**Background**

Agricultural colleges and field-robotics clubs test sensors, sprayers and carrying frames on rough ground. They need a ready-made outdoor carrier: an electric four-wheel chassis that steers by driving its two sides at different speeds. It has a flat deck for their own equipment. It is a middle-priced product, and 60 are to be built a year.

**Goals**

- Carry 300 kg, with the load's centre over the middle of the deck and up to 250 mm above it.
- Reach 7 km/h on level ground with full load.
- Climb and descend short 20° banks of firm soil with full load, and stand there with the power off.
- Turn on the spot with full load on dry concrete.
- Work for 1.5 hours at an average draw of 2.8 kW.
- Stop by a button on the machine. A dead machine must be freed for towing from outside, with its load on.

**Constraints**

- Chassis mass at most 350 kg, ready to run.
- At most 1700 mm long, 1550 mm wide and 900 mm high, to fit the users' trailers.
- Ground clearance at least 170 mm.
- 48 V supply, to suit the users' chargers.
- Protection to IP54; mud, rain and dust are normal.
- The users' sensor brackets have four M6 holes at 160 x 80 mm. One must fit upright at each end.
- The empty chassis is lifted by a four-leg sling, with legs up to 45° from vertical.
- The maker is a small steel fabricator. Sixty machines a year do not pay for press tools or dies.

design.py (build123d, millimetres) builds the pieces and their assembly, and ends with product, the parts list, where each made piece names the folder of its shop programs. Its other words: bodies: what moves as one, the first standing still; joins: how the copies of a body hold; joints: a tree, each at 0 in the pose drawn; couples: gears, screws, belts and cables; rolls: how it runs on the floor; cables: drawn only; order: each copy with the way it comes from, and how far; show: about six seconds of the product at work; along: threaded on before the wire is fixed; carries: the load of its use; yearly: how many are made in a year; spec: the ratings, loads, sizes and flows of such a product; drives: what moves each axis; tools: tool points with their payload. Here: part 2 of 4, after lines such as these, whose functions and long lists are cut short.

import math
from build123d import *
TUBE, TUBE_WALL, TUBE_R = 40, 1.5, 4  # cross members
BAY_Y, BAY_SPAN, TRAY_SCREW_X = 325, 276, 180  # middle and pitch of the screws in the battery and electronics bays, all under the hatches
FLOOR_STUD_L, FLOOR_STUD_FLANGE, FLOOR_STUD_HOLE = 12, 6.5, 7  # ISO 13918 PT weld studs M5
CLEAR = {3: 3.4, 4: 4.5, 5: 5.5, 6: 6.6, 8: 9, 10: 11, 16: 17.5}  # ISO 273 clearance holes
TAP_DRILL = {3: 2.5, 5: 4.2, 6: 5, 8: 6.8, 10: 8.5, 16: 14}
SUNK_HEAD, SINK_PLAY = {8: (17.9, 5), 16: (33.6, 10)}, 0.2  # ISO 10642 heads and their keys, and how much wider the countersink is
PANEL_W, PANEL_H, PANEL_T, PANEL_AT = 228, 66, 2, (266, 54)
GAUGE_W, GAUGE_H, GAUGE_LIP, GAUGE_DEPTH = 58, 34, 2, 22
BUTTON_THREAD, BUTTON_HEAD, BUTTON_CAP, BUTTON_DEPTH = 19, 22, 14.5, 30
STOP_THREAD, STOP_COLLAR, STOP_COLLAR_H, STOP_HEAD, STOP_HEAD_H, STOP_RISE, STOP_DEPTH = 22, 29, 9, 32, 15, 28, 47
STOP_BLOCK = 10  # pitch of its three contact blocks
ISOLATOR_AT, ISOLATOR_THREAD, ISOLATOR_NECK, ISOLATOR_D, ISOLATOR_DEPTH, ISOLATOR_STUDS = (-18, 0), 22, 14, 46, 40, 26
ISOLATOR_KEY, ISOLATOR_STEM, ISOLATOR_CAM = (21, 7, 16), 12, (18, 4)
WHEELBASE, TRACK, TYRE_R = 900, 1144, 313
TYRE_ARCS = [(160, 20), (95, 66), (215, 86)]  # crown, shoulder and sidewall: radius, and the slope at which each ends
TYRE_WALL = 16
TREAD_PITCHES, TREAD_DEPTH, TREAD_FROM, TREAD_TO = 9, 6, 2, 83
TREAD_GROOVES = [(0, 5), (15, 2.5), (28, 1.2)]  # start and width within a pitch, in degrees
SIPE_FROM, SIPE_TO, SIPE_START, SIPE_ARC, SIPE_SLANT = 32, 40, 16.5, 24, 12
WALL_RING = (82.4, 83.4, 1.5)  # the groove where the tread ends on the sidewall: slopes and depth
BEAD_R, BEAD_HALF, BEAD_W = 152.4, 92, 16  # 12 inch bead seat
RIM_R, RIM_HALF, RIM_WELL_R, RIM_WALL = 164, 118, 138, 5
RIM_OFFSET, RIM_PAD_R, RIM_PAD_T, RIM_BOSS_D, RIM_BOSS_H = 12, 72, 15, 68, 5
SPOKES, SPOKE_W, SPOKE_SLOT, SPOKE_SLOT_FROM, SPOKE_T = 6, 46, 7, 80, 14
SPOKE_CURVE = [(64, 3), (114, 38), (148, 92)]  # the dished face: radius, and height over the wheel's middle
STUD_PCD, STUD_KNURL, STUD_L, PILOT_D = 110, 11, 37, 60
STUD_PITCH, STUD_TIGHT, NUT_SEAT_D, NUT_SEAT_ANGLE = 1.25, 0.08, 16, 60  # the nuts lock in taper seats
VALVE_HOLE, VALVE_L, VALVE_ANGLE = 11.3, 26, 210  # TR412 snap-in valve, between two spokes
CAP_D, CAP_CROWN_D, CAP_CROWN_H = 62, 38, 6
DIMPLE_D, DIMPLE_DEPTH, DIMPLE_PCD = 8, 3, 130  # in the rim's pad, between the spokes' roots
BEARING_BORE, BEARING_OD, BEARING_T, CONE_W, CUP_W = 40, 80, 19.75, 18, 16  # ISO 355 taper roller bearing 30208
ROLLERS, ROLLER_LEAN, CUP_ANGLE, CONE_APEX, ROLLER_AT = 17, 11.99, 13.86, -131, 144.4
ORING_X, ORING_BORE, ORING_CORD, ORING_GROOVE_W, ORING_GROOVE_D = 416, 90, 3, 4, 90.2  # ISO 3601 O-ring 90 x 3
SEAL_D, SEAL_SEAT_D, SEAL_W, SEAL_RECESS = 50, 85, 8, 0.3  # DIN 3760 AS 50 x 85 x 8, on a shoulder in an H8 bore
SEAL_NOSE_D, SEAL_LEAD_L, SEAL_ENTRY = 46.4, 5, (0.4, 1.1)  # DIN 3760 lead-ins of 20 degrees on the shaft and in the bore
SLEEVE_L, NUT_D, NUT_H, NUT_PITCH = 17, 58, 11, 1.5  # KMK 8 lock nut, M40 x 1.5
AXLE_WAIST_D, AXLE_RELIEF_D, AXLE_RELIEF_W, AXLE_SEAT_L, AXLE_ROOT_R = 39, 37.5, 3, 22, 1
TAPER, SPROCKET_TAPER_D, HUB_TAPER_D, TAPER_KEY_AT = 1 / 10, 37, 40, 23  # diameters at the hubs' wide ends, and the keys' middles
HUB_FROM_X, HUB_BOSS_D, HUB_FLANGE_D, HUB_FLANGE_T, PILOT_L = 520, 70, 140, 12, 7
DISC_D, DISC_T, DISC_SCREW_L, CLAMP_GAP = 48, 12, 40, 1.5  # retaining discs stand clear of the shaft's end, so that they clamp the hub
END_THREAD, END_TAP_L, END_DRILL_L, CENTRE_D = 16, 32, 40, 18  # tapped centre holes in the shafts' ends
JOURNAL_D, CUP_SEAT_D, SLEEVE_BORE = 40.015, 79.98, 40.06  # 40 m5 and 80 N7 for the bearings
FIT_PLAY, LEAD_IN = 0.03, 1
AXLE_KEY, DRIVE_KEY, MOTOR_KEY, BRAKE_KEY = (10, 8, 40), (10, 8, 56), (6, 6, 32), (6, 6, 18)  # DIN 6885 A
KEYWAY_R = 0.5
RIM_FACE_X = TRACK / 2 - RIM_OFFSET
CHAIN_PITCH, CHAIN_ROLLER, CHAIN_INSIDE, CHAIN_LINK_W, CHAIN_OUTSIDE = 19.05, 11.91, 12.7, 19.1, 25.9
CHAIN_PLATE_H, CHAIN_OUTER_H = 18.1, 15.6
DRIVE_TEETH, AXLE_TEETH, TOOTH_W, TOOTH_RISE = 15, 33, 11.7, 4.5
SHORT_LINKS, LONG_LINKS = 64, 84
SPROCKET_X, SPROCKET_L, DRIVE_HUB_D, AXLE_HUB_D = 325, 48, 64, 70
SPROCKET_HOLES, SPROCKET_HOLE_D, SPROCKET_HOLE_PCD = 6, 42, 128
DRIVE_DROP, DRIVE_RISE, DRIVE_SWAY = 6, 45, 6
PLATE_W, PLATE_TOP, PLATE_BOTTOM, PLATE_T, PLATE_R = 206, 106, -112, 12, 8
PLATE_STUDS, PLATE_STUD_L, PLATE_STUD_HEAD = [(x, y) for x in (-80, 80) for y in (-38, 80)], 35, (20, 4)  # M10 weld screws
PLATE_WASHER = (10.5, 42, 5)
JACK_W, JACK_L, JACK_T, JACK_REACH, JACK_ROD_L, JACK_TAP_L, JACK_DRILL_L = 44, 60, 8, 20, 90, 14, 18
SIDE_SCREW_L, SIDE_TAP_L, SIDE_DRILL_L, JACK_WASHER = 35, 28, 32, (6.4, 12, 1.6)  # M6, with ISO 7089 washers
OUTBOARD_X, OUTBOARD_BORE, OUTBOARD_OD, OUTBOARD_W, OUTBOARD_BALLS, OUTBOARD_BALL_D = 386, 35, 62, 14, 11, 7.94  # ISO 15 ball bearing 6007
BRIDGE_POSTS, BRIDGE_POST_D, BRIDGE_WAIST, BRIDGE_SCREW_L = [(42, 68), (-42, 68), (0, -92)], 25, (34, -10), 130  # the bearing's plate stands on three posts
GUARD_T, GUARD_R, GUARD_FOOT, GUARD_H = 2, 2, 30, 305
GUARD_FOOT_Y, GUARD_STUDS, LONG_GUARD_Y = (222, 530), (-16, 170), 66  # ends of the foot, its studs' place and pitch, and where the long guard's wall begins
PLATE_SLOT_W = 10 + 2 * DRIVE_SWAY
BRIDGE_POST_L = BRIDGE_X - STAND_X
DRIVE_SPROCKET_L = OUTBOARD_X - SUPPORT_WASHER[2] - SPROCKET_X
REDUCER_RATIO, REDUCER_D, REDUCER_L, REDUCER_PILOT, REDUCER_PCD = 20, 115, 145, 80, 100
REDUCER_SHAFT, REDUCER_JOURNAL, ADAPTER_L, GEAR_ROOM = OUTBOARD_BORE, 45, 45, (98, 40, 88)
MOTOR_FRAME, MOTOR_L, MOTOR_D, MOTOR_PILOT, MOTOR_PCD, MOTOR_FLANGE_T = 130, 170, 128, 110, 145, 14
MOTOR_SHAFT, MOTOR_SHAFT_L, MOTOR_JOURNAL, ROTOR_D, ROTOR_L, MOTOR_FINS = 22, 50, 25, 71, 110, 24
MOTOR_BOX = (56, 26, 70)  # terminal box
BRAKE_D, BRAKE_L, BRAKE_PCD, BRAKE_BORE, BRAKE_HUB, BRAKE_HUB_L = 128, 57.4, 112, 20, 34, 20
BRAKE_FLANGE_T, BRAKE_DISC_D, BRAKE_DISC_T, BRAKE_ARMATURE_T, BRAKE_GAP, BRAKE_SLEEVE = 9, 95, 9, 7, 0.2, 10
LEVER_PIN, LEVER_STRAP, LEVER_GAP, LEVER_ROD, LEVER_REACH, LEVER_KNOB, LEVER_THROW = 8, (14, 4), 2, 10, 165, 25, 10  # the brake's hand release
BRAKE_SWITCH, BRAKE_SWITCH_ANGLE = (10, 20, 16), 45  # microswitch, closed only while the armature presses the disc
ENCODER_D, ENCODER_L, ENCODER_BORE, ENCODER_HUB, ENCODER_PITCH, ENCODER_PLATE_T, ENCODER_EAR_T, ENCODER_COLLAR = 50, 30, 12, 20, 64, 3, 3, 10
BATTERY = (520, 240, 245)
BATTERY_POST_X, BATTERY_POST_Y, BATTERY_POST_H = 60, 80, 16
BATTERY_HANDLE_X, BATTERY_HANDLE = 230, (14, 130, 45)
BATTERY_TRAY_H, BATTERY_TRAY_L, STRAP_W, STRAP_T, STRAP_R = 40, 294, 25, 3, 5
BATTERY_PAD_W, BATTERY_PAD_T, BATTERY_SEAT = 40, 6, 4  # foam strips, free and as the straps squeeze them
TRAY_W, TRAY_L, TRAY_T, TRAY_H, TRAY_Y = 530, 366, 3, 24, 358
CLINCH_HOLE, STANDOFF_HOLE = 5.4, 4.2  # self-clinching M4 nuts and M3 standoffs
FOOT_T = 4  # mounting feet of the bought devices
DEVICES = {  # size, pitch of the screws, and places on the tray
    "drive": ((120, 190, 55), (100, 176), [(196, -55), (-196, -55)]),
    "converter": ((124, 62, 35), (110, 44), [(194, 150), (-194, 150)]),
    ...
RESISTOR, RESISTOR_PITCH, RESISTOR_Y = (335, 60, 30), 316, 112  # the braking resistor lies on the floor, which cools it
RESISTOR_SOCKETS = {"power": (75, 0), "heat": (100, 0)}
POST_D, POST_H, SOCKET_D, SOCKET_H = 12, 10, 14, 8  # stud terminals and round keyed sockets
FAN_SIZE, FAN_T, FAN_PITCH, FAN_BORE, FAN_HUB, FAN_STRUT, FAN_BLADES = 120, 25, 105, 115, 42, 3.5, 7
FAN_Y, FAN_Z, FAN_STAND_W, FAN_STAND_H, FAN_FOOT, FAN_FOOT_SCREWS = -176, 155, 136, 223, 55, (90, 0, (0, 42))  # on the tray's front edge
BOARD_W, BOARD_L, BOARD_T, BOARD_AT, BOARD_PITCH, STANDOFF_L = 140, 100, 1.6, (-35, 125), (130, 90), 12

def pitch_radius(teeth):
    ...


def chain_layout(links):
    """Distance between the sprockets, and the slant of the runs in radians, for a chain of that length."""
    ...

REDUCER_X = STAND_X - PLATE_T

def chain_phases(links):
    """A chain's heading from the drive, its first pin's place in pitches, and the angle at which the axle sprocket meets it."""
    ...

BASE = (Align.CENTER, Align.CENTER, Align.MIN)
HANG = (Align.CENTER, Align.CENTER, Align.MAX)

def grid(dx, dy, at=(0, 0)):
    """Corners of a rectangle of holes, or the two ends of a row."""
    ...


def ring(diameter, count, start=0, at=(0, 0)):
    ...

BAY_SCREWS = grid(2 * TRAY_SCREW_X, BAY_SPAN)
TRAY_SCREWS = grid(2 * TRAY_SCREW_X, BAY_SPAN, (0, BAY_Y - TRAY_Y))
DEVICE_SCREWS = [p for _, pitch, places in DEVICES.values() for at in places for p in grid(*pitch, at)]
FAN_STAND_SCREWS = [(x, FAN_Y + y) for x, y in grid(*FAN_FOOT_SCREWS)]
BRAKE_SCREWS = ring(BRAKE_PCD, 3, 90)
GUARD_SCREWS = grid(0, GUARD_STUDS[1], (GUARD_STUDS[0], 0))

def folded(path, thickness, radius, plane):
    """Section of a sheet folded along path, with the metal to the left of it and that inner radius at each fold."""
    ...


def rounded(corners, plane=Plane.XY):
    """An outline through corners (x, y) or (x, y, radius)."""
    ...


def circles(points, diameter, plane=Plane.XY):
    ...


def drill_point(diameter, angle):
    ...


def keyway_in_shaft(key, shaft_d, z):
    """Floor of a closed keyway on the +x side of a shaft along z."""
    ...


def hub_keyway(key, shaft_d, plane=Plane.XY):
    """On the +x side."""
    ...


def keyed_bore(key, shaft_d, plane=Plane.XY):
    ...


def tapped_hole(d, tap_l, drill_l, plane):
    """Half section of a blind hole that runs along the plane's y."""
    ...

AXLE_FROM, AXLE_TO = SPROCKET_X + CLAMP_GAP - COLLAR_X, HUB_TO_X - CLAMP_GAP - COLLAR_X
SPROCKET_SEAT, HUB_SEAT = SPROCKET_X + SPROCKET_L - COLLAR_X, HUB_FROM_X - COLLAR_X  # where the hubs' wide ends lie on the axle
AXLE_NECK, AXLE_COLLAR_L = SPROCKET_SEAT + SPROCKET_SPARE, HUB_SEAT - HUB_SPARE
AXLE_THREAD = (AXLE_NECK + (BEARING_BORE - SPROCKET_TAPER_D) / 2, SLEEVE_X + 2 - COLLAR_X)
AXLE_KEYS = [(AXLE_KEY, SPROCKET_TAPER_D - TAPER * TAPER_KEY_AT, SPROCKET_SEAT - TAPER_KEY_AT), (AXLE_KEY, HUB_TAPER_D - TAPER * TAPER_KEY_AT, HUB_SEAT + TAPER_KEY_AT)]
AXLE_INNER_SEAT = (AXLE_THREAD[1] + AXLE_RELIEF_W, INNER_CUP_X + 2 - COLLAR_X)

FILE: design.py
def on_taper(z):
    """Radius and height of the axle's taper at that height: the sprocket's below the collar, the hub's above it."""
    diameter = SPROCKET_TAPER_D - TAPER * (SPROCKET_SEAT - z) if z < 0 else HUB_TAPER_D - TAPER * (z - HUB_SEAT)
    return diameter / 2, z


def axle_outline():
    """Radius and height from the sprocket's end to the wheel's; the outer bearing's cone bears on the collar at z = 0."""
    nut, seat, waist, collar = (d / 2 for d in (BEARING_BORE, JOURNAL_D, AXLE_WAIST_D, SEAL_D))
    c = LEAD_IN
    return [(on_taper(AXLE_FROM)[0] - c, AXLE_FROM), on_taper(AXLE_FROM + c), on_taper(AXLE_NECK), (nut, AXLE_THREAD[0]), (nut, AXLE_THREAD[1]), (seat, AXLE_INNER_SEAT[0]),
            (seat, AXLE_INNER_SEAT[1]), (waist, AXLE_INNER_SEAT[1] + 2 * c), (waist, -AXLE_SEAT_L - 2 * c), (seat, -AXLE_SEAT_L), (seat, 0, AXLE_ROOT_R),
            (collar, 0), (collar, AXLE_COLLAR_L - SEAL_LEAD_L), (SEAL_NOSE_D / 2, AXLE_COLLAR_L), (*on_taper(AXLE_COLLAR_L), AXLE_ROOT_R),
            on_taper(AXLE_TO - c), (on_taper(AXLE_TO)[0] - c, AXLE_TO)]


def end_hole(z, way):
    """Half section of the tapped centre hole in a shaft's end, drilled along way."""
    core, major = TAP_DRILL[END_THREAD] / 2, END_THREAD / 2
    section = [(0, 0), (CENTRE_D / 2, 0), (major, drill_point(CENTRE_D - END_THREAD, 60)), (major, END_TAP_L), (core, END_TAP_L), (core, END_DRILL_L),
               (0, END_DRILL_L + drill_point(2 * core, 140))]
    return rounded([(r, z + way * depth) for r, depth in section], Plane.XZ)


def make_axle():
    with BuildPart() as axle:
        with BuildSketch(Plane.XZ):
            add(rounded([(0, AXLE_FROM), *axle_outline(), (0, AXLE_TO)]))
            with Locations((AXLE_RELIEF_D / 2, AXLE_THREAD[1])):  # relief behind the lock nut's thread
                Rectangle(AXLE_RELIEF_W, AXLE_RELIEF_W, align=Align.MIN, mode=Mode.SUBTRACT)
        revolve(axis=Axis.Z)
        revolve(end_hole(AXLE_FROM, 1), Axis.Z, mode=Mode.SUBTRACT)
        revolve(end_hole(AXLE_TO, -1), Axis.Z, mode=Mode.SUBTRACT)
        for key, diameter, z in AXLE_KEYS:
            extrude(keyway_in_shaft(key, diameter, z), amount=key[1], mode=Mode.SUBTRACT)
            fillet(axle.faces(Select.LAST).filter_by(Plane.YZ).sort_by(Axis.X)[0].edges(), KEYWAY_R)
    return axle.part


def make_seal_sleeve():
    """Lies between lock nut and inner cone; the inner seal comes on over its lead-in and runs on it."""
    outer, inner, c = SEAL_D / 2, SLEEVE_BORE / 2, LEAD_IN / 2
    section = [(inner + c, 0), (SEAL_NOSE_D / 2, 0), (outer, SEAL_LEAD_L), (outer, SLEEVE_L - c), (outer - c, SLEEVE_L), (inner + c, SLEEVE_L), (inner, SLEEVE_L - c), (inner, c)]
    with BuildPart() as sleeve:
        revolve(rounded(section, Plane.XZ), Axis.Z)
    return sleeve.part


def hub_outside():
    """Radius and height from the inner end to the outer; the rim bears on z = 0."""
    boss, flange, pilot, c = HUB_BOSS_D / 2, HUB_FLANGE_D / 2, PILOT_D / 2 - 0.05, LEAD_IN
    low = HUB_FROM_X - RIM_FACE_X
    return [(boss - c, low), (boss, low + c), (boss, -HUB_FLANGE_T - 3 * c), (boss + 3 * c, -HUB_FLANGE_T), (flange - c, -HUB_FLANGE_T), (flange, c - HUB_FLANGE_T),
            (flange, -c), (flange - c, 0), (pilot, 0), (pilot, PILOT_L - c), (pilot - c, PILOT_L)]


def taper_bore(diameter, wide, narrow):
    """Radius and height from the bore's wide end, which has a lead-in, to its narrow one."""
    c = math.copysign(LEAD_IN / 2, narrow - wide)
    return [(diameter / 2 + abs(c), wide), *[((diameter - TAPER * abs(z - wide)) / 2, z) for z in (wide + c, narrow)]]


def hub_inside():
    return taper_bore(HUB_TAPER_D, HUB_FROM_X - RIM_FACE_X, PILOT_L)


def make_wheel_hub():
    with BuildPart() as hub:
        revolve(rounded(hub_outside() + hub_inside()[::-1], Plane.XZ), Axis.Z)
        extrude(hub_keyway(*AXLE_KEYS[1][:2]), amount=HUB_FLANGE_D, both=True, mode=Mode.SUBTRACT)
        extrude(circles(ring(STUD_PCD, 4), STUD_KNURL), amount=-HUB_FLANGE_T, mode=Mode.SUBTRACT)
    return hub.part


DISC_SINK = SUNK_HEAD[END_THREAD][0] + SINK_PLAY


def make_retaining_disc():
    with BuildPart() as disc:
        Cylinder(DISC_D / 2, DISC_T, align=BASE)
        chamfer(disc.edges().sort_by(Axis.Z)[-1], LEAD_IN)
        with Locations((0, 0, DISC_T)):
            CounterSinkHole(CLEAR[END_THREAD] / 2, DISC_SINK / 2, counter_sink_angle=90)
    return disc.part


def make_bearing_cup():
    slope = math.tan(math.radians(CUP_ANGLE))
    with BuildPart() as cup:
        Cylinder(BEARING_OD / 2, CUP_W, align=BASE)
        fillet(cup.edges().sort_by(Axis.Z)[0], 1.5)
        Cone(0.04 - CONE_APEX * slope, 0.04 + (CUP_W - CONE_APEX) * slope, CUP_W, align=BASE, mode=Mode.SUBTRACT)
    return cup.part


def make_bearing_cone():
    """The inner ring with its rollers, in the cup's coordinates."""
    half = math.radians(CUP_ANGLE - ROLLER_LEAN)
    slope, roller_l = math.tan(math.radians(ROLLER_LEAN) - half), 0.68 * CONE_W
    low, high = BEARING_T - 0.87 * CONE_W, BEARING_T - 0.19 * CONE_W
    r_low, r_high = ((z - CONE_APEX) * slope + 0.3 for z in (low, high))
    with BuildPart() as cone:
        revolve(rounded([(BEARING_BORE / 2, BEARING_T - CONE_W), (r_low + 1, BEARING_T - CONE_W), (r_low + 1, low), (r_low, low), (r_high, high),
                         (r_high + 3, high), (r_high + 3, BEARING_T), (BEARING_BORE / 2, BEARING_T, 1.5)], Plane.XZ), Axis.Z)
        with Locations(*[Rot(0, 0, 360 * k / ROLLERS) * Pos(0, 0, CONE_APEX) * Rot(0, ROLLER_LEAN, 0) * Pos(0, 0, ROLLER_AT) for k in range(ROLLERS)]):
            Cone((ROLLER_AT - roller_l / 2) * math.tan(half), (ROLLER_AT + roller_l / 2) * math.tan(half), roller_l)
    return cone.part


def make_shaft_seal():
    """The air side is z = 0; a dust lip and a sprung lip touch the shaft."""
    r, outer, w = SEAL_D / 2, SEAL_SEAT_D / 2, SEAL_W
    section = [(outer - 1, 0), (outer, 0.8), (outer, w - 0.8), (outer - 1, w), (outer - 3.5, w), (outer - 4, 2.2), (r + 2.4, 2.2), (r + 3, w - 1), (r + 1.8, w - 0.4),
               (r, w - 2.2), (r + 1.6, 2.2), (r, 0.8), (r, 0.3), (r + 1.8, 0)]
    with BuildPart() as seal:
        revolve(rounded(section, Plane.XZ), Axis.Z)
    return seal.part


def make_lock_nut():
    with BuildPart() as nut:
        with BuildSketch():
            Circle(NUT_D / 2)
            Circle(BEARING_BORE / 2, mode=Mode.SUBTRACT)
            with PolarLocations(NUT_D / 2, 4):
                Rectangle(5, 6, mode=Mode.SUBTRACT)
        extrude(amount=NUT_H)
    return nut.part


def make_o_ring():
    with BuildPart() as o_ring:
        Torus((ORING_BORE + ORING_CORD) / 2, ORING_CORD / 2)
    return o_ring.part


def make_key(size):
    with BuildPart() as key:
        with BuildSketch():
            SlotOverall(size[2], size[0])
        extrude(amount=size[1])
        chamfer(key.edges().filter_by(Plane.XY), KEYWAY_R)
    return key.part


# ---------------------------------------------------------------- wheels

def tyre_point(slope, depth=0):
    """Radius and height of the point that lies depth under the tyre's surface, where this has turned by slope from the crown."""
    r, z, start = TYRE_R, 0, 0
    for radius, end in TYRE_ARCS:
        a, b = math.radians(start), math.radians(min(max(abs(slope), start), end))
        r, z, start = r - radius * (math.cos(a) - math.cos(b)), z + radius * (math.sin(b) - math.sin(a)), end
    turned = math.radians(abs(slope))
    return r - depth * math.cos(turned), math.copysign(z - depth * math.sin(turned), slope)


def tyre_band(start, end, outer, inner):
    """The part of the tyre's section between two slopes and two depths."""
    steps = sorted({start, end, *(way * s for _, s in TYRE_ARCS for way in (-1, 1) if start < way * s < end)})
    with BuildSketch(Plane.XZ) as band:
        with BuildLine():
            for depth in (outer, inner):
                for a, b in zip(steps, steps[1:]):
                    ThreePointArc(tyre_point(a, depth), tyre_point((a + b) / 2, depth), tyre_point(b, depth))
            for slope in (start, end):
                Line(tyre_point(slope, outer), tyre_point(slope, inner))
        make_face()
    return band.sketch


RIM_FLANGE = [(RIM_R, RIM_HALF), (RIM_R, RIM_HALF - RIM_WALL), (BEAD_R, BEAD_HALF)]


def make_tyre():
    pitch, middle = 360 / TREAD_PITCHES, (SIPE_FROM + SIPE_TO) / 2
    with BuildPart(mode=Mode.PRIVATE) as sipe:
        revolve(tyre_band(SIPE_FROM, SIPE_TO, -TREAD_DEPTH, TREAD_DEPTH - 2), Axis.Z, SIPE_ARC)
    r, z = tyre_point(middle)
    normal = Axis((r, 0, z), (math.cos(math.radians(middle)), 0, math.sin(math.radians(middle))))
    slanted = sipe.part.rotate(Axis.Z, -SIPE_ARC / 2).rotate(normal, SIPE_SLANT)
    halves = [Rot(0, 0, k * pitch) * half for k in range(TREAD_PITCHES) for half in (Location(), Rot(180, 0, -pitch / 4))]
    with BuildPart() as tyre:
        side = TYRE_ARCS[-1][1]
        bead = [tyre_point(side), tyre_point(side, TYRE_WALL), (RIM_R, BEAD_HALF - BEAD_W), (BEAD_R, BEAD_HALF - BEAD_W), *RIM_FLANGE[::-1], (RIM_R + RIM_WALL, RIM_HALF + RIM_WALL)]
        for section in (tyre_band(-side, side, 0, TYRE_WALL), *[rounded([(r, way * z) for r, z in bead], Plane.XZ) for way in (-1, 1)]):
            revolve(section, Axis.Z)
        for start, width in TREAD_GROOVES:
            groove = revolve(tyre_band(TREAD_FROM, TREAD_TO, -1, TREAD_DEPTH), Axis.Z, width, mode=Mode.PRIVATE)
            with Locations(*[half * Rot(0, 0, start) for half in halves]):
                add(groove, mode=Mode.SUBTRACT)
        with Locations(*[half * Rot(0, 0, SIPE_START + SIPE_ARC / 2) for half in halves]):
            add(slanted, mode=Mode.SUBTRACT)
        for band in ((WALL_RING[0], WALL_RING[1]), (-WALL_RING[1], -WALL_RING[0])):
            revolve(tyre_band(*band, -1, WALL_RING[2]), Axis.Z, mode=Mode.SUBTRACT)
    return tyre.part


RIM_SEAT_Z = BEAD_HALF - BEAD_W - 4
RIM_WELL_Z = RIM_SEAT_Z - 26
WELL_SLOPE = math.atan2(BEAD_R - RIM_WELL_R, RIM_SEAT_Z - RIM_WELL_Z)
VALVE = Rot(0, 0, VALVE_ANGLE) * Pos((BEAD_R + RIM_WELL_R) / 2, 0, (RIM_SEAT_Z + RIM_WELL_Z) / 2) * Rot(0, math.degrees(WELL_SLOPE) - 90, 0)


def make_tyre_valve():
    """Its foot lies inside the rim, under z = 0."""
    neck = VALVE_HOLE / 2
    with BuildPart() as valve:
        revolve(rounded([(0, -4), (7, -4, 2), (7, -0.2), (neck, -0.2), (neck, 9), (4, 14), (4, VALVE_L - 10), (5, VALVE_L - 10), (5, VALVE_L, 1.5), (0, VALVE_L)], Plane.XZ), Axis.Z)
    return valve.part


def make_rim():
    seat, well, face = RIM_SEAT_Z, RIM_WELL_Z, RIM_PAD_T - RIM_OFFSET
    tyre_side = [*RIM_FLANGE, (BEAD_R, seat), (RIM_WELL_R, well)]
    air_side = [(RIM_WELL_R - RIM_WALL, well + 2), (BEAD_R - RIM_WALL, seat + 2), (BEAD_R - RIM_WALL, BEAD_HALF + 2), (RIM_R - RIM_WALL + 2, RIM_HALF)]
    half = tyre_side + [(r, -z) for r, z in tyre_side[::-1]]
    barrel = half + [(r, -z) for r, z in air_side[::-1]] + air_side
    back = [(SPOKE_CURVE[0][0], -RIM_OFFSET), (SPOKE_CURVE[1][0] + SPOKE_T * 0.7, SPOKE_CURVE[1][1] - SPOKE_T * 0.7), (SPOKE_CURVE[2][0] + 2, seat)]
    with BuildPart() as rim:
        with BuildSketch(Plane.XZ):  # the dish that the spokes are cut from
            with BuildLine():
                ThreePointArc(*SPOKE_CURVE)
                ThreePointArc(*back)
                Line(SPOKE_CURVE[0], back[0])
                Polyline(SPOKE_CURVE[2], (back[2][0], SPOKE_CURVE[2][1]), back[2])
            make_face()
        revolve(axis=Axis.Z)
        with BuildSketch():
            with PolarLocations(0, SPOKES):
                Rectangle(RIM_R, SPOKE_W, align=(Align.MIN, Align.CENTER))
            with PolarLocations(SPOKE_SLOT_FROM + RIM_R / 2, SPOKES):
                SlotOverall(RIM_R, SPOKE_SLOT, mode=Mode.SUBTRACT)
        extrude(amount=RIM_HALF, both=True, mode=Mode.INTERSECT)
        revolve(rounded(barrel, Plane.XZ), Axis.Z)
        revolve(rounded([(PILOT_D / 2 + LEAD_IN, -RIM_OFFSET), (RIM_PAD_R, -RIM_OFFSET), (RIM_PAD_R, face), (RIM_BOSS_D / 2 + 2, face), (RIM_BOSS_D / 2, face + RIM_BOSS_H),
                         (PILOT_D / 2, face + RIM_BOSS_H), (PILOT_D / 2, LEAD_IN - RIM_OFFSET)], Plane.XZ), Axis.Z)
        extrude(circles(ring(STUD_PCD, 4), 26, Plane.XY.offset(face)), amount=RIM_PAD_T, mode=Mode.SUBTRACT)  # room for the socket spanner
        with Locations(*[(*p, face) for p in ring(STUD_PCD, 4)]):
            CounterSinkHole(CLEAR[10] / 2, NUT_SEAT_D / 2, counter_sink_angle=NUT_SEAT_ANGLE)
        dimples = [(x, y) for x, y in ring(DIMPLE_PCD, SPOKES, 180 / SPOKES) if abs(x) > DIMPLE_D]  # none where a nut sits
        extrude(circles(dimples, DIMPLE_D, Plane.XY.offset(face)), amount=-DIMPLE_DEPTH, mode=Mode.SUBTRACT)
        with Locations(VALVE):
            Cylinder(VALVE_HOLE / 2, 4 * RIM_WALL, mode=Mode.SUBTRACT)
    return rim.part


def make_centre_cap():
    """Its brim lies on the rim's boss at z = 0."""
    section = [(PILOT_D / 2, -8), (PILOT_D / 2, 0), (CAP_D / 2, 0), (CAP_D / 2, 1.5), (CAP_CROWN_D / 2 + 1, 1.5), (CAP_CROWN_D / 2, CAP_CROWN_H, 2), (0, CAP_CROWN_H),
               (0, CAP_CROWN_H - 2), (CAP_CROWN_D / 2 - 2, CAP_CROWN_H - 2), (CAP_CROWN_D / 2 - 1, -0.5), (PILOT_D / 2 - 2, -0.5), (PILOT_D / 2 - 2, -8)]
    with BuildPart() as cap:
        revolve(rounded(section, Plane.XZ), Axis.Z)
    return cap.part


def make_wheel_stud():
    with BuildPart() as stud:
        Cylinder(8, 4, align=HANG)
        Cylinder((STUD_KNURL + STUD_TIGHT) / 2, HUB_FLANGE_T - 1, align=BASE)  # the knurl
        Cylinder(5, STUD_L, align=BASE)
        chamfer(stud.edges().sort_by(Axis.Z)[-1], 0.8)
    return stud.part


# ---------------------------------------------------------------- chain drives

def tooth_gaps(teeth):
    """ISO 606 tooth gaps, one of them on +x."""
    seat, flank, p = 0.505 * CHAIN_ROLLER, 0.12 * CHAIN_ROLLER * (teeth + 2), pitch_radius(teeth)
    half = math.radians(70 - 45 / teeth)
    end = Vector(p - seat * math.cos(half), seat * math.sin(half))
    centre = Vector(p - (seat + flank) * math.cos(half), (seat + flank) * math.sin(half))
    reach = p + TOOTH_RISE + 0.3
    turn = math.atan2(centre.Y, centre.X) - math.acos((centre.length ** 2 + reach ** 2 - flank ** 2) / (2 * centre.length * reach))
    tip = Vector(reach * math.cos(turn), reach * math.sin(turn))
    mid = centre + ((end + tip) / 2 - centre).normalized() * flank
    with BuildSketch(mode=Mode.PRIVATE) as gap:
        with BuildLine():
            ThreePointArc(end, (p - seat, 0), (end.X, -end.Y))
            ThreePointArc((end.X, -end.Y), (mid.X, -mid.Y), (tip.X, -tip.Y))
            Polyline((tip.X, -tip.Y), (reach + 1, -tip.Y), (reach + 1, tip.Y), tip)
            ThreePointArc(tip, mid, end)
        make_face()
    with BuildSketch() as gaps:
        with PolarLocations(0, teeth):
            add(gap.sketch)
    return gaps.sketch


def sprocket(teeth, hub_d, length, rows):
    """Unbored, from z = 0. rows: the heights at which the rims of teeth begin."""
    tip, taper = pitch_radius(teeth) + TOOTH_RISE, 0.13 * CHAIN_PITCH
    root = tip - CHAIN_PITCH / 2
    with BuildPart() as wheel:
        for z in rows:
            revolve(rounded([(0, z), (root, z), (tip, z + taper), (tip, z + TOOTH_W - taper), (root, z + TOOTH_W), (0, z + TOOTH_W)], Plane.XZ), Axis.Z)
        extrude(tooth_gaps(teeth), amount=length, mode=Mode.SUBTRACT)
        Cylinder(hub_d / 2, length, align=BASE)
    return wheel.part


ROWS = {SHORT_LINKS: SPROCKET_L - TOOTH_W, LONG_LINKS: 0}  # the short chain runs outboard of the long one


def make_drive_sprocket():
    with BuildPart() as wheel:
        add(sprocket(DRIVE_TEETH, DRIVE_HUB_D, DRIVE_SPROCKET_L, ROWS.values()))
        with Locations(Pos(0, 0, DRIVE_SPROCKET_L), Rot(180, 0, 0)):
            CounterSinkHole(REDUCER_SHAFT / 2, REDUCER_SHAFT / 2 + 0.7 * LEAD_IN, counter_sink_angle=90)
        extrude(hub_keyway(DRIVE_KEY, REDUCER_SHAFT), amount=DRIVE_SPROCKET_L, mode=Mode.SUBTRACT)
    return wheel.part


def make_axle_sprocket(links):
    """Its teeth lie in that chain's row."""
    with BuildPart() as wheel:
        add(sprocket(AXLE_TEETH, AXLE_HUB_D, SPROCKET_L, [ROWS[links]]))
        revolve(rounded([(0, SPROCKET_L), *taper_bore(SPROCKET_TAPER_D, SPROCKET_L, 0), (0, 0)], Plane.XZ), Axis.Z, mode=Mode.SUBTRACT)
        extrude(hub_keyway(*AXLE_KEYS[0][:2]), amount=SPROCKET_L, mode=Mode.SUBTRACT)
        extrude(circles(ring(SPROCKET_HOLE_PCD, SPROCKET_HOLES), SPROCKET_HOLE_D), amount=SPROCKET_L, mode=Mode.SUBTRACT)
    return wheel.part


def chain_pins(links):
    """Clockwise round the drive sprocket at the origin and the axle sprocket on +x."""
    (centres, slant), first = chain_layout(links), chain_phases(links)[1]
    r1, r2, degrees = pitch_radius(DRIVE_TEETH), pitch_radius(AXLE_TEETH), math.degrees(slant)
    run, wrap = centres * math.cos(slant) / CHAIN_PITCH, AXLE_TEETH * (0.5 - slant / math.pi)
    pins = []
    for s in (first + k for k in range(links)):
        if s < run:
            pins.append(Vector(s * CHAIN_PITCH, r1).rotate(Axis.Z, -degrees))
        elif s < run + wrap:
            pins.append(Vector(centres, 0) + Vector(0, r2).rotate(Axis.Z, -degrees - (s - run) * 360 / AXLE_TEETH))
        elif s < 2 * run + wrap:
            pins.append(Vector((2 * run + wrap - s) * CHAIN_PITCH, -r1).rotate(Axis.Z, degrees))
        else:
            pins.append(Vector(0, -r1).rotate(Axis.Z, degrees - (s - 2 * run - wrap) * 360 / DRIVE_TEETH))
    return pins


def make_chain(links):
    """Inner and outer links with straight side plates"""
    pins = chain_pins(links)
    places = [Location((p + q) / 2, math.degrees(math.atan2(q.Y - p.Y, q.X - p.X))) for p, q in zip(pins, pins[1:] + pins[:1])]
    with BuildPart() as chain:
        extrude(circles(pins, CHAIN_ROLLER), amount=CHAIN_INSIDE / 2, both=True)
        for first, (low, high, height) in enumerate([(CHAIN_INSIDE, CHAIN_LINK_W, CHAIN_PLATE_H), (CHAIN_LINK_W, CHAIN_OUTSIDE, CHAIN_OUTER_H)]):
            with BuildSketch(Plane.XY.offset(low / 2), Plane.XY.offset(-high / 2)):
                with Locations(*places[first::2]):
                    SlotCenterToCenter(CHAIN_PITCH, height)
            extrude(amount=(high - low) / 2)
    return chain.part


PLATE_TAPS = [(Plane((*at, PLATE_T / 2), across, (0, 0, -1)), tap_l, drill_l) for at, across, tap_l, drill_l in [  # M6 in its edges: the tension rod, and a side screw each way
    ((0, PLATE_TOP), (1, 0, 0), JACK_TAP_L, JACK_DRILL_L), ((PLATE_W / 2, 0), (0, -1, 0), SIDE_TAP_L, SIDE_DRILL_L), ((-PLATE_W / 2, 0), (0, 1, 0), SIDE_TAP_L, SIDE_DRILL_L)]]


def make_motor_plate():
    with BuildPart() as plate:
        with BuildSketch():
            with Locations((0, (PLATE_TOP + PLATE_BOTTOM) / 2)):
                RectangleRounded(PLATE_W, PLATE_TOP - PLATE_BOTTOM, PLATE_R)
            with Locations(*[(x, y - DRIVE_RISE / 2) for x, y in PLATE_STUDS]):
                SlotCenterToCenter(DRIVE_RISE, PLATE_SLOT_W, rotation=90, mode=Mode.SUBTRACT)
            Circle((REDUCER_PILOT + FIT_PLAY) / 2, mode=Mode.SUBTRACT)
            add(circles(ring(REDUCER_PCD, 4, 45) + BRIDGE_POSTS, CLEAR[10]), mode=Mode.SUBTRACT)
        extrude(amount=PLATE_T)
        chamfer(plate.faces().sort_by(Axis.Z)[0].edges().filter_by(GeomType.CIRCLE).sort_by(SortBy.RADIUS)[-1], LEAD_IN)
        for edge, tap_l, drill_l in PLATE_TAPS:
            revolve(tapped_hole(6, tap_l, drill_l, edge), Axis(edge.origin, edge.y_dir), mode=Mode.SUBTRACT)
    return plate.part


def make_bearing_plate():
    """The bearing centres it before its screws are tightened; retaining compound then sets the outer ring where the shaft puts it."""
    x, y = BRIDGE_WAIST
    with BuildPart() as plate:
        with BuildSketch():
            Polygon(*BRIDGE_POSTS[:2], (-x, y), BRIDGE_POSTS[2], (x, y), align=None)
            offset(amount=BRIDGE_POST_D / 2)
            Circle((OUTBOARD_OD + FIT_PLAY) / 2, mode=Mode.SUBTRACT)
            add(circles(BRIDGE_POSTS, CLEAR[10]), mode=Mode.SUBTRACT)
        extrude(amount=PLATE_T)
        chamfer(plate.faces().sort_by(Axis.Z)[0].edges().filter_by(GeomType.CIRCLE).sort_by(SortBy.RADIUS)[-1], LEAD_IN)
    return plate.part


def make_bearing_post():
    with BuildPart() as post:
        Cylinder(BRIDGE_POST_D / 2, BRIDGE_POST_L, align=BASE)
        chamfer(post.edges().filter_by(GeomType.CIRCLE), LEAD_IN / 2)
        Hole(CLEAR[10] / 2)
    return post.part


BALL_TRACK_R = (OUTBOARD_BORE + OUTBOARD_OD) / 4


def outboard_ring(bore, outside):
    with BuildPart() as race:
        Cylinder(outside / 2, OUTBOARD_W, align=BASE)
        Hole(bore / 2)
        chamfer(race.edges().filter_by(GeomType.CIRCLE), LEAD_IN / 2)
        with Locations((0, 0, OUTBOARD_W / 2)):
            Torus(BALL_TRACK_R, OUTBOARD_BALL_D / 2 + FIT_PLAY, mode=Mode.SUBTRACT)
    return race.part


def make_outboard_outer_ring():
    return outboard_ring(2 * BALL_TRACK_R + 0.6 * OUTBOARD_BALL_D, OUTBOARD_OD)


def make_outboard_inner_ring():
    """With its balls, and without cage and seals"""
    with BuildPart() as inner:
        add(outboard_ring(OUTBOARD_BORE, 2 * BALL_TRACK_R - 0.6 * OUTBOARD_BALL_D))
        with Locations(*[(*p, OUTBOARD_W / 2) for p in ring(2 * BALL_TRACK_R - 0.2, OUTBOARD_BALLS, 10)]):
            Sphere(OUTBOARD_BALL_D / 2 + 0.1)
    return inner.part


def make_plate_washer():
    """Bridges the motor plate's wide slot."""
    return make_washer(*PLATE_WASHER)


GUARD_L, GUARD_Y = GUARD_FOOT_Y[1] - GUARD_FOOT_Y[0], sum(GUARD_FOOT_Y) / 2

def make_chain_guard():
    """A wall between the short chain and the bay beside it. It is open above, where the chain is oiled, felt for slack and joined."""
    with BuildPart() as guard:
        extrude(folded([(-GUARD_FOOT, 0), (GUARD_T, 0), (GUARD_T, GUARD_H)], GUARD_T, GUARD_R, Plane.XZ), amount=GUARD_L / 2, both=True)
        extrude(circles(GUARD_SCREWS, FLOOR_STUD_HOLE), amount=GUARD_T, mode=Mode.SUBTRACT)
    return guard.part


def make_long_chain_guard():
    """Its wall runs on over the cross member toward the drive."""
    near, far, low = LONG_GUARD_Y - GUARD_Y, -GUARD_L / 2, TUBE + 2 * GUARD_T
    with BuildPart() as guard:
        add(make_chain_guard())
        extrude(rounded([(near, low), (far, low), (far, GUARD_H), (near, GUARD_H)], Plane.YZ), amount=GUARD_T)
    return guard.part


# ---------------------------------------------------------------- drive units

def motor_flange(plane):
    with BuildSketch(plane) as flange:
        RectangleRounded(MOTOR_FRAME, MOTOR_FRAME, MOTOR_FLANGE_T)
    return flange.sketch


REDUCER_SHOULDER = SPROCKET_X - REDUCER_X
REDUCER_END = OUTBOARD_X + OUTBOARD_W - CLAMP_GAP - REDUCER_X
DRIVE_KEYWAY = (DRIVE_KEY, REDUCER_SHAFT, REDUCER_SHOULDER + DRIVE_SPROCKET_L / 2)
CARRIER_END = (GEAR_ROOM[1] + GEAR_ROOM[2]) / 2


def make_reducer_case():
    """The output face is z = 0. Two planetary stages lie in the gear room"""
    with BuildPart() as case:
        Cylinder(REDUCER_PILOT / 2, 5, align=BASE)
        chamfer(case.edges().sort_by(Axis.Z)[-1], LEAD_IN)
        Cylinder(REDUCER_D / 2, REDUCER_L - ADAPTER_L, align=HANG)
        extrude(motor_flange(Plane.XY.offset(-REDUCER_L)), amount=ADAPTER_L)
        Hole(REDUCER_JOURNAL / 2)
        with Locations((0, 0, -GEAR_ROOM[1])):
            Cylinder(GEAR_ROOM[0] / 2, GEAR_ROOM[2] - GEAR_ROOM[1], align=HANG, mode=Mode.SUBTRACT)
        extrude(circles([(0, 0)], MOTOR_PILOT + FIT_PLAY, Plane.XY.offset(-REDUCER_L)), amount=5, mode=Mode.SUBTRACT)
        extrude(circles(ring(REDUCER_PCD, 4, 45), 10), amount=-18, mode=Mode.SUBTRACT)
        extrude(circles(ring(MOTOR_PCD, 4, 45), 8, Plane.XY.offset(-REDUCER_L)), amount=20, mode=Mode.SUBTRACT)
    return case.part


def make_reducer_output():
    """Its shaft is 35 k6, for the sprocket and the outboard bearing."""
    carrier, journal, shaft = GEAR_ROOM[0] / 2 - 3, REDUCER_JOURNAL / 2 - FIT_PLAY, REDUCER_SHAFT / 2
    with BuildPart() as output:
        revolve(rounded([(0, -CARRIER_END), (carrier, -CARRIER_END), (carrier, -GEAR_ROOM[1] - 0.1), (journal, -GEAR_ROOM[1] - 0.1), (journal, REDUCER_SHOULDER),
                         (shaft, REDUCER_SHOULDER), (shaft, REDUCER_END - LEAD_IN), (shaft - LEAD_IN, REDUCER_END), (0, REDUCER_END)], Plane.XZ), Axis.Z)
        revolve(end_hole(REDUCER_END, -1), Axis.Z, mode=Mode.SUBTRACT)
        extrude(keyway_in_shaft(*DRIVE_KEYWAY), amount=DRIVE_KEY[1], mode=Mode.SUBTRACT)
    return output.part


def make_reducer_input():
    journal, mouth = REDUCER_JOURNAL / 2 - FIT_PLAY, 7 - REDUCER_L
    with BuildPart() as sun:
        revolve(rounded([(0, mouth), (journal, mouth), (journal, 0.1 - GEAR_ROOM[2]), (journal + 5, 0.1 - GEAR_ROOM[2]), (journal + 5, 6 - GEAR_ROOM[2]),
                         (MOTOR_SHAFT / 2, 6 - GEAR_ROOM[2]), (MOTOR_SHAFT / 2, -CARRIER_END - 0.2), (0, -CARRIER_END - 0.2)], Plane.XZ), Axis.Z)
        extrude(keyed_bore(MOTOR_KEY, MOTOR_SHAFT, Plane.XY.offset(-REDUCER_L)), amount=MOTOR_SHAFT_L + 1, mode=Mode.SUBTRACT)
    return sun.part


MOTOR_SOCKETS = {"power": (0, MOTOR_D / 2 + MOTOR_BOX[1] - 6, 16 - MOTOR_L / 2), "hall": (0, MOTOR_D / 2 + MOTOR_BOX[1] - 6, -20 - MOTOR_L / 2)}


def make_motor_stator():
    """Case and winding; the flange face is z = 0 and the terminal box stands on +y."""
    with BuildPart() as stator:
        Cylinder(MOTOR_D / 2, MOTOR_L, align=HANG)
        with Locations((0, 0, -MOTOR_L / 2)):
            with PolarLocations(MOTOR_D / 2, MOTOR_FINS):
                Box(14, 9, MOTOR_L - 3 * MOTOR_FLANGE_T, mode=Mode.SUBTRACT)
            with Locations((0, MOTOR_D / 2 - 14, 0)):
                Box(MOTOR_BOX[0], MOTOR_BOX[1] + 8, MOTOR_BOX[2], align=(Align.CENTER, Align.MIN, Align.CENTER))
            Cylinder(ROTOR_D / 2 + 0.5, ROTOR_L + 0.2, mode=Mode.SUBTRACT)
        for socket, diameter in zip(MOTOR_SOCKETS.values(), (2 * SOCKET_D, SOCKET_D)):
            with Locations(Location(socket, (-90, 0, 0))):
                Cylinder(diameter / 2, SOCKET_H, align=BASE)
        extrude(motor_flange(Plane.XY), amount=-MOTOR_FLANGE_T)
        Cylinder(MOTOR_PILOT / 2, 4, align=BASE)
        Hole(MOTOR_JOURNAL / 2)
        extrude(circles(ring(MOTOR_PCD, 4, 45), CLEAR[8]), amount=-MOTOR_FLANGE_T, mode=Mode.SUBTRACT)
        extrude(circles([(x, -y) for x, y in BRAKE_SCREWS], 6, Plane.XY.offset(-MOTOR_L)), amount=15, mode=Mode.SUBTRACT)
    return stator.part


MOTOR_KEYS = [(MOTOR_KEY, MOTOR_SHAFT - FIT_PLAY, MOTOR_SHAFT_L - 3 - MOTOR_KEY[2] / 2), (BRAKE_KEY, BRAKE_BORE - FIT_PLAY, -MOTOR_L - BRAKE_FLANGE_T - BRAKE_HUB_L / 2)]
ENCODER_Z = BRAKE_L + ENCODER_PLATE_T


def make_motor_rotor():
    journal, hub, tail = MOTOR_JOURNAL / 2 - FIT_PLAY, -MOTOR_L - BRAKE_FLANGE_T, -MOTOR_L - ENCODER_Z - ENCODER_L - ENCODER_COLLAR
    steps = [((MOTOR_SHAFT - FIT_PLAY) / 2, MOTOR_SHAFT_L, 5), (journal, 5, (ROTOR_L - MOTOR_L) / 2), (ROTOR_D / 2, (ROTOR_L - MOTOR_L) / 2, -(ROTOR_L + MOTOR_L) / 2),
             (journal, -(ROTOR_L + MOTOR_L) / 2, hub), ((BRAKE_BORE - FIT_PLAY) / 2, hub, hub - BRAKE_HUB_L - 3), (ENCODER_BORE / 2, hub - BRAKE_HUB_L - 3, tail)]
    with BuildPart() as rotor:
        revolve(rounded([(0, MOTOR_SHAFT_L), *[(r, z) for r, *ends in steps for z in ends], (0, tail)], Plane.XZ), Axis.Z)
        for end in (0, -1):
            chamfer(rotor.faces().sort_by(Axis.Z)[end].edges(), LEAD_IN)
        for key, diameter, z in MOTOR_KEYS:
            extrude(keyway_in_shaft(key, diameter, z), amount=key[1], mode=Mode.SUBTRACT)
    return rotor.part


BRAKE_COIL_Z = BRAKE_FLANGE_T + BRAKE_DISC_T + BRAKE_ARMATURE_T + BRAKE_GAP
BRAKE_SOCKET = (0, -BRAKE_D / 2, BRAKE_L - SOCKET_D / 2 - 1)
LEVER_Z, YOKE_R = BRAKE_COIL_Z + LEVER_PIN, BRAKE_D / 2 + LEVER_GAP


def make_brake_body():
    """Flange, sleeves, coil and microswitch, with one four-pole socket for both; the flange lies on the motor's tail at z = 0."""
    with BuildPart() as body:
        Cylinder(BRAKE_D / 2, BRAKE_FLANGE_T, align=BASE)
        extrude(circles(BRAKE_SCREWS, BRAKE_SLEEVE), amount=BRAKE_COIL_Z)
        extrude(circles([(0, 0)], BRAKE_D, Plane.XY.offset(BRAKE_COIL_Z)), amount=BRAKE_L - BRAKE_COIL_Z)
        with Locations((0, 0, BRAKE_L)):
            Hole(0.36 * BRAKE_PCD, 1.6)
        with Locations(Location(BRAKE_SOCKET, (90, 0, 0))):
            Cylinder(SOCKET_D / 2, 2 * SOCKET_H)
        with Locations(Rot(0, 0, BRAKE_SWITCH_ANGLE) * Pos(BRAKE_D / 2 + BRAKE_SWITCH[0] / 2 - 1, 0, BRAKE_COIL_Z)):
            Box(*BRAKE_SWITCH, align=BASE)
        extrude(circles([(0, LEVER_Z)], LEVER_PIN, Plane.YZ), amount=YOKE_R + LEVER_STRAP[1], both=True)  # the release lever's pins
        Hole(BRAKE_HUB / 2 + 0.5)
        extrude(circles(BRAKE_SCREWS, CLEAR[6]), amount=BRAKE_L, mode=Mode.SUBTRACT)
    return body.part


def make_brake_lever():
    """Held toward the motor, its yoke draws the armature off the disc, to turn the chains in service. Let go, the brake's springs throw it back. Tie rods and springs lie inside the brake"""
    (width, thickness), toe = LEVER_STRAP, LEVER_PIN
    with BuildPart() as lever:
        with BuildSketch(Plane.XY.offset(LEVER_Z)):
            Circle(YOKE_R + thickness)
            Circle(YOKE_R, mode=Mode.SUBTRACT)
            Rectangle(2 * BRAKE_D, BRAKE_D, align=(Align.CENTER, Align.MIN), mode=Mode.SUBTRACT)
            with Locations(*grid(2 * YOKE_R + thickness, 0, (0, toe / 2))):
                Rectangle(thickness, toe)
        extrude(amount=width / 2, both=True)
        extrude(circles([(0, LEVER_Z)], LEVER_PIN + 0.1, Plane.YZ), amount=BRAKE_D, both=True, mode=Mode.SUBTRACT)
        extrude(circles([(0, LEVER_Z)], LEVER_ROD, Plane.XZ.offset(YOKE_R + thickness / 2)), amount=LEVER_REACH - YOKE_R)
        with Locations((0, -LEVER_REACH, LEVER_Z)):
            Sphere(LEVER_KNOB / 2)
    return lever.part


def make_brake_armature():
    """Drawn released: the coil holds it off the disc."""
    with BuildPart() as armature:
        with BuildSketch(Plane.XY.offset(BRAKE_COIL_Z - BRAKE_ARMATURE_T)):
            Circle(BRAKE_D / 2 - 0.5)
            Circle(BRAKE_HUB / 2 + 0.5, mode=Mode.SUBTRACT)
            add(circles(BRAKE_SCREWS, BRAKE_SLEEVE + 0.4), mode=Mode.SUBTRACT)
        extrude(amount=BRAKE_ARMATURE_T)
    return armature.part


def make_brake_disc():
    with BuildPart() as disc:
        with Locations((0, 0, BRAKE_FLANGE_T + BRAKE_GAP / 2)):
            Cylinder(BRAKE_DISC_D / 2, BRAKE_DISC_T, align=BASE)
        with Locations((0, 0, BRAKE_FLANGE_T)):
            Cylinder(BRAKE_HUB / 2, BRAKE_HUB_L, align=BASE)
        extrude(keyed_bore(BRAKE_KEY, BRAKE_BORE), amount=BRAKE_L, mode=Mode.SUBTRACT)
    return disc.part


def make_encoder_plate():
    with BuildPart() as plate:
        with BuildSketch():
            Circle(BRAKE_D / 2)
            Circle(ENCODER_HUB / 2 + 2, mode=Mode.SUBTRACT)
            add(circles(BRAKE_SCREWS, CLEAR[6]), mode=Mode.SUBTRACT)
            add(circles(grid(ENCODER_PITCH, 0), 3), mode=Mode.SUBTRACT)  # tapped M3
        extrude(amount=ENCODER_PLATE_T)
    return plate.part


ENCODER_SOCKET = (0, -ENCODER_D / 2, ENCODER_L / 2 + 3)


def make_encoder_case():
    with BuildPart() as case:
        with BuildSketch():
            SlotCenterToCenter(ENCODER_PITCH, 12)
            add(circles(grid(ENCODER_PITCH, 0), CLEAR[3]), mode=Mode.SUBTRACT)
        extrude(amount=ENCODER_EAR_T)
        Cylinder(ENCODER_D / 2, ENCODER_L, align=BASE)
        with Locations(Location(ENCODER_SOCKET, (90, 0, 0))):
            Cylinder(SOCKET_D / 2, 2 * SOCKET_H)
        Hole(ENCODER_HUB / 2)
    return case.part


SET_SCREW = Location((0, -ENCODER_HUB / 2, ENCODER_L + ENCODER_COLLAR / 2), (90, 0, 0))
SET_SCREW_L = (ENCODER_HUB - ENCODER_BORE) / 2


def make_encoder_hub():
    with BuildPart() as hub:
        Cylinder(ENCODER_HUB / 2 - FIT_PLAY, ENCODER_L + ENCODER_COLLAR, align=BASE)
        Hole((ENCODER_BORE + FIT_PLAY) / 2)
        with Locations(SET_SCREW):
            Hole(1.5, ENCODER_HUB / 2)
    return hub.part


# ---------------------------------------------------------------- battery and electrics

def tray_section(height):
    return folded([(-TRAY_W / 2, height), (-TRAY_W / 2, 0), (TRAY_W / 2, 0), (TRAY_W / 2, height)], TRAY_T, TRAY_T + 1, Plane.XZ)


def make_battery_tray():
    with BuildPart() as tray:
        extrude(tray_section(BATTERY_TRAY_H), amount=BATTERY_TRAY_L / 2, both=True)
        extrude(circles(BAY_SCREWS, CLEAR[6]), amount=TRAY_T, mode=Mode.SUBTRACT)
    return tray.part


def make_battery_pad():
    with BuildPart() as pad:
        with BuildSketch():
            RectangleRounded(BATTERY_PAD_W, BATTERY[1], BATTERY_PAD_T)
        extrude(amount=BATTERY_PAD_T)
    return pad.part


STRAP_HALF, STRAP_H = BATTERY[1] / 2 + 0.5, BATTERY_SEAT + BATTERY[2]


def make_battery_strap():
    path = [(-BATTERY_TRAY_L / 2, 0), (-STRAP_HALF, 0), (-STRAP_HALF, STRAP_H), (STRAP_HALF, STRAP_H), (STRAP_HALF, 0), (BATTERY_TRAY_L / 2, 0)]
    with BuildPart() as strap:
        extrude(folded(path, STRAP_T, STRAP_R, Plane.YZ), amount=STRAP_W / 2, both=True)
        extrude(circles(grid(0, BAY_SPAN), CLEAR[6]), amount=STRAP_T, mode=Mode.SUBTRACT)
    return strap.part


def make_battery():
    with BuildPart() as battery:
        Box(*BATTERY, align=BASE)
        fillet(battery.edges().filter_by(Axis.Z) + battery.edges().group_by(Axis.Z)[-1], 2 * STRAP_T)
        top = Plane.XY.offset(BATTERY[2])
        extrude(circles(grid(2 * BATTERY_POST_X, 0, (0, BATTERY_POST_Y)), 2 * POST_D, top), amount=BATTERY_POST_H / 2)
        extrude(circles(grid(2 * BATTERY_POST_X, 0, (0, BATTERY_POST_Y)), POST_D, top), amount=BATTERY_POST_H)
        extrude(circles([(0, BATTERY_POST_Y)], SOCKET_D, top), amount=SOCKET_H)  # CAN socket of the management board
        bar, span, height = BATTERY_HANDLE
        with Locations(*[(*p, BATTERY[2]) for p in grid(2 * BATTERY_HANDLE_X, 0)]):  # handles, by which it lifts straight out of the front hatch
            Box(bar, span, height, align=BASE)
            Box(bar, span - 2 * bar, height - bar, align=BASE, mode=Mode.SUBTRACT)
    return battery.part


def make_electronics_tray():
    with BuildPart() as tray:
        extrude(tray_section(TRAY_H), amount=TRAY_L / 2, both=True)
        with BuildSketch():
            add(circles(TRAY_SCREWS, CLEAR[6]))
            add(circles(DEVICE_SCREWS + FAN_STAND_SCREWS, CLINCH_HOLE))
            add(circles(grid(*BOARD_PITCH, BOARD_AT), STANDOFF_HOLE))
        extrude(amount=TRAY_T, mode=Mode.SUBTRACT)
    return tray.part


TERMINALS = {  # on top of each device
    "drive": {"plus": (-20, -62), "minus": (20, -62), "u": (-36, -25), "v": (0, -25), "w": (36, -25), "off": (0, 20), "hall": (-36, 55), "encoder": (0, 55), "can": (36, 55)},
    "converter": {"plus": (-30, -16), "minus": (30, -16), "out": (0, 14), "remote": (-30, 24)},
    "fuse": {"in": (0, -38), "out": (0, 38)},
    "contactor": {"in": (14, -15), "out": (-14, -2), "coil": (-12, 16), "mirror": (12, 16)},
    "busbar": {k: (20 * k - 40, 0) for k in range(5)},
    "fusebox": {"in": (0, -11), 0: (-20, 9), 1: (0, 9), 2: (20, 9)},
    "receiver": {"left": (14, -9), "right": (-14, -9), "out": (0, 9)},
    "relay": {"left": (11, -28), "right": (-11, -28), "mirror": (11, 0), "board": (-11, 0), "stop": (11, 28), "reset": (-11, 28)},
    "chopper": {"plus": (-22, -16), "minus": (-22, 16), "resistor": (22, 0), "fault": (0, 16)},
    "chopper fuse": {"in": (-11, 0), "out": (11, 0)},
    "diode": {"in": (-11, 0), "out": (11, 0)},
}


def device(kind):
    """A bought box on a foot plate, with its terminals on top."""
    (width, length, height), pitch, _ = DEVICES[kind]
    along_x = pitch[0] > pitch[1]
    with BuildPart() as box:
        with BuildSketch():
            RectangleRounded(width, length, FOOT_T)
            add(circles(grid(*pitch), CLEAR[4]), mode=Mode.SUBTRACT)
        extrude(amount=FOOT_T)
        with BuildSketch():
            RectangleRounded(pitch[0] - 14 if along_x else width, length if along_x else pitch[1] - 14, FOOT_T)
        extrude(amount=height)
        extrude(circles(list(TERMINALS[kind].values()), POST_D, Plane.XY.offset(height)), amount=POST_H)
    return box.part


def make_motor_drive():
    (width, length, height), _, _ = DEVICES["drive"]
    with BuildPart() as drive:
        add(device("drive"))
        with Locations(*[(way * width / 2, 0, height / 2) for way in (-1, 1)]):  # cooling ribs
            with GridLocations(0, 12, 1, 12):
                Box(12, 6, height - 4 * FOOT_T, mode=Mode.SUBTRACT)
    return drive.part


def make_braking_resistor():
    (length, width, height), foot = RESISTOR, (RESISTOR[0] - RESISTOR_PITCH) / 2
    with BuildPart() as resistor:
        with BuildSketch():
            RectangleRounded(length, width, FOOT_T)
            add(circles(grid(RESISTOR_PITCH, 0), FLOOR_STUD_HOLE), mode=Mode.SUBTRACT)
        extrude(amount=FOOT_T)
        Box(length - 4 * foot, width, height, align=BASE)
        extrude(circles(list(RESISTOR_SOCKETS.values()), SOCKET_D, Plane.XY.offset(height)), amount=SOCKET_H)
    return resistor.part


def make_isolator():
    """Its shoulder lies behind the socket box at z = 0."""
    with BuildPart() as isolator:
        Cylinder(ISOLATOR_D / 2, ISOLATOR_DEPTH, align=HANG)
        Cylinder(ISOLATOR_THREAD / 2, ISOLATOR_NECK, align=BASE)
        Cylinder(ISOLATOR_STEM / 2, ISOLATOR_NECK, align=BASE, mode=Mode.SUBTRACT)
        Cylinder(ISOLATOR_CAM[0] / 2 + 0.1, ISOLATOR_CAM[1] + 0.2, align=HANG, mode=Mode.SUBTRACT)
        extrude(circles(grid(0, ISOLATOR_STUDS), POST_D, Plane.XY.offset(-ISOLATOR_DEPTH)), amount=-POST_H)
    return isolator.part


def make_isolator_key():
    with BuildPart() as key:
        with BuildSketch():
            SlotOverall(*ISOLATOR_KEY[:2])
            Circle(ISOLATOR_STEM / 2 + 1)
        extrude(amount=ISOLATOR_KEY[2])
        Cylinder(ISOLATOR_STEM / 2 - FIT_PLAY, ISOLATOR_NECK + 0.1, align=HANG)
        extrude(circles([(0, 0)], ISOLATOR_CAM[0], Plane.XY.offset(-ISOLATOR_NECK - 0.1)), amount=-ISOLATOR_CAM[1])
    return key.part


def make_fan_stand():
    face = Plane.XZ.offset(-TRAY_T)
    with BuildPart() as stand:
        extrude(folded([(0, FAN_STAND_H), (0, 0), (FAN_FOOT, 0)], TRAY_T, TRAY_T + 1, Plane.YZ), amount=FAN_STAND_W / 2, both=True)
        extrude(circles([(0, FAN_Z)], FAN_BORE, face), amount=TRAY_T, mode=Mode.SUBTRACT)
        extrude(circles(grid(FAN_PITCH, FAN_PITCH, (0, FAN_Z)), CLINCH_HOLE, face), amount=TRAY_T, mode=Mode.SUBTRACT)
        extrude(circles(grid(*FAN_FOOT_SCREWS), CLEAR[4]), amount=TRAY_T, mode=Mode.SUBTRACT)
    return stand.part


def make_fan_frame():
    """The air leaves past the struts at z = 0."""
    with BuildPart() as frame:
        with BuildSketch():
            RectangleRounded(FAN_SIZE, FAN_SIZE, 6)
            Circle(FAN_BORE / 2, mode=Mode.SUBTRACT)
            add(circles(grid(FAN_PITCH, FAN_PITCH), CLEAR[4]), mode=Mode.SUBTRACT)
        extrude(amount=FAN_T)
        with BuildSketch():
            Circle(FAN_HUB / 2)
            with PolarLocations(0, 4):
                Rectangle(FAN_SIZE / 2 - 1, FAN_STRUT, align=(Align.MIN, Align.CENTER))
        extrude(amount=FAN_STRUT)
    return frame.part


def make_fan_rotor():
    low, tip = FAN_STRUT + 0.4, FAN_BORE / 2 - 3
    with BuildPart() as rotor:
        with Locations((0, 0, (low + FAN_T) / 2)):
            Cylinder(FAN_HUB / 2, FAN_T - low)
            with PolarLocations(0, FAN_BLADES):
                Box(tip, FAN_T, 1.2, rotation=(45, 0, 0), align=(Align.MIN, Align.CENTER, Align.CENTER))
    return rotor.part


def make_controller_board():
    with BuildPart() as board:
        with BuildSketch():
            Rectangle(BOARD_W, BOARD_L)
            add(circles(grid(*BOARD_PITCH), 3.2), mode=Mode.SUBTRACT)
        extrude(amount=BOARD_T)
    return board.part


BOARD_SOCKETS = {  # series, number of pins, and the place of pin 1; only the two brakes share a plug, and the three CAN cables another
    "24 V": ("VH", 2, (-52, 42)), "12 V": ("VH", 3, (48, 24)), "relay": ("VH", 7, (-37, 42)), "accessory": ("VH", 5, (48, 2)), "tow": ("VH", 4, (42, 42)), "stop": ("VH", 6, (14, 29)),
    "resistor": ("XH", 5, (52, -29)), "chopper": ("XH", 6, (50, -17)),
    "fan": ("XH", 2, (-63, 0)), "contactor": ("XH", 3, (-55, -42)), "right brake": ("XH", 4, (-40, -42)), "left brake": ("XH", 4, (-22, -42)),
    "charger": ("PH", 2, (-4, 42)), "gauge": ("PH", 4, (28, 42)), "receiver": ("PH", 5, (8, 42)),
    "right drive": ("PH", 3, (8, -42)), "battery": ("PH", 3, (26, -42)), "left drive": ("PH", 3, (44, -42)),
}


def make_battery_gauge():
    with BuildPart() as gauge:
        with BuildSketch():
            RectangleRounded(GAUGE_W, GAUGE_H, 1)
        extrude(amount=1)
        Box(GAUGE_W - 2 * GAUGE_LIP, GAUGE_H - 2 * GAUGE_LIP, GAUGE_DEPTH, align=HANG)
        with Locations(*[(way * (GAUGE_W / 2 - GAUGE_LIP), 0, -PANEL_T) for way in (-1, 1)]):  # barbs behind the panel
            Cone(0.3, 0.8, 4, align=HANG)
    return gauge.part


def make_push_button():
    with BuildPart() as button:
        Cylinder(BUTTON_HEAD / 2, 2, align=BASE)
        chamfer(button.edges().sort_by(Axis.Z)[-1], 0.8)
        Cylinder(BUTTON_CAP / 2, 5, align=BASE)
        Cylinder(BUTTON_THREAD / 2, BUTTON_DEPTH / 2, align=HANG)
        Cylinder(BUTTON_THREAD / 2 - 1, BUTTON_DEPTH, align=HANG)
    return button.part


def make_panel_nut(thread, flats, height):
    with BuildPart() as nut:
        with BuildSketch():
            RegularPolygon(flats / 2, 6, major_radius=False)
            Circle(thread / 2, mode=Mode.SUBTRACT)
        extrude(amount=-height)
    return nut.part


def make_stop_body():
    with BuildPart() as body:
        Cylinder(STOP_COLLAR / 2, STOP_COLLAR_H, align=BASE)
        fillet(body.edges().sort_by(Axis.Z)[-1], 1.2)
        Cylinder(STOP_THREAD / 2, 13, align=HANG)
        with Locations((0, 0, STOP_COLLAR_H)):
            Hole(STOP_THREAD / 2 - 2, STOP_COLLAR_H - 2)
    return body.part


def make_stop_head():
    with BuildPart() as head:
        revolve(rounded([(0, STOP_COLLAR_H - 2), (STOP_THREAD / 2 - 2.1, STOP_COLLAR_H - 2), (STOP_THREAD / 2 - 2.1, STOP_RISE - STOP_HEAD_H), (STOP_COLLAR / 2 - 1, STOP_RISE - STOP_HEAD_H),
                         (STOP_COLLAR / 2 - 1, STOP_RISE - 9), (STOP_HEAD / 2, STOP_RISE - 8), (STOP_HEAD / 2, STOP_RISE - 1.5, 4), (0, STOP_RISE)], Plane.XZ), Axis.Z)
    return head.part


def make_stop_contacts():
    with BuildPart() as contacts:
        with Locations((0, 0, -13)):
            Box(STOP_COLLAR, STOP_COLLAR, 6, align=HANG)
            with GridLocations(0, STOP_BLOCK, 1, 3):
                Box(38, STOP_BLOCK - 0.3, STOP_DEPTH - 13, align=HANG)
    return contacts.part
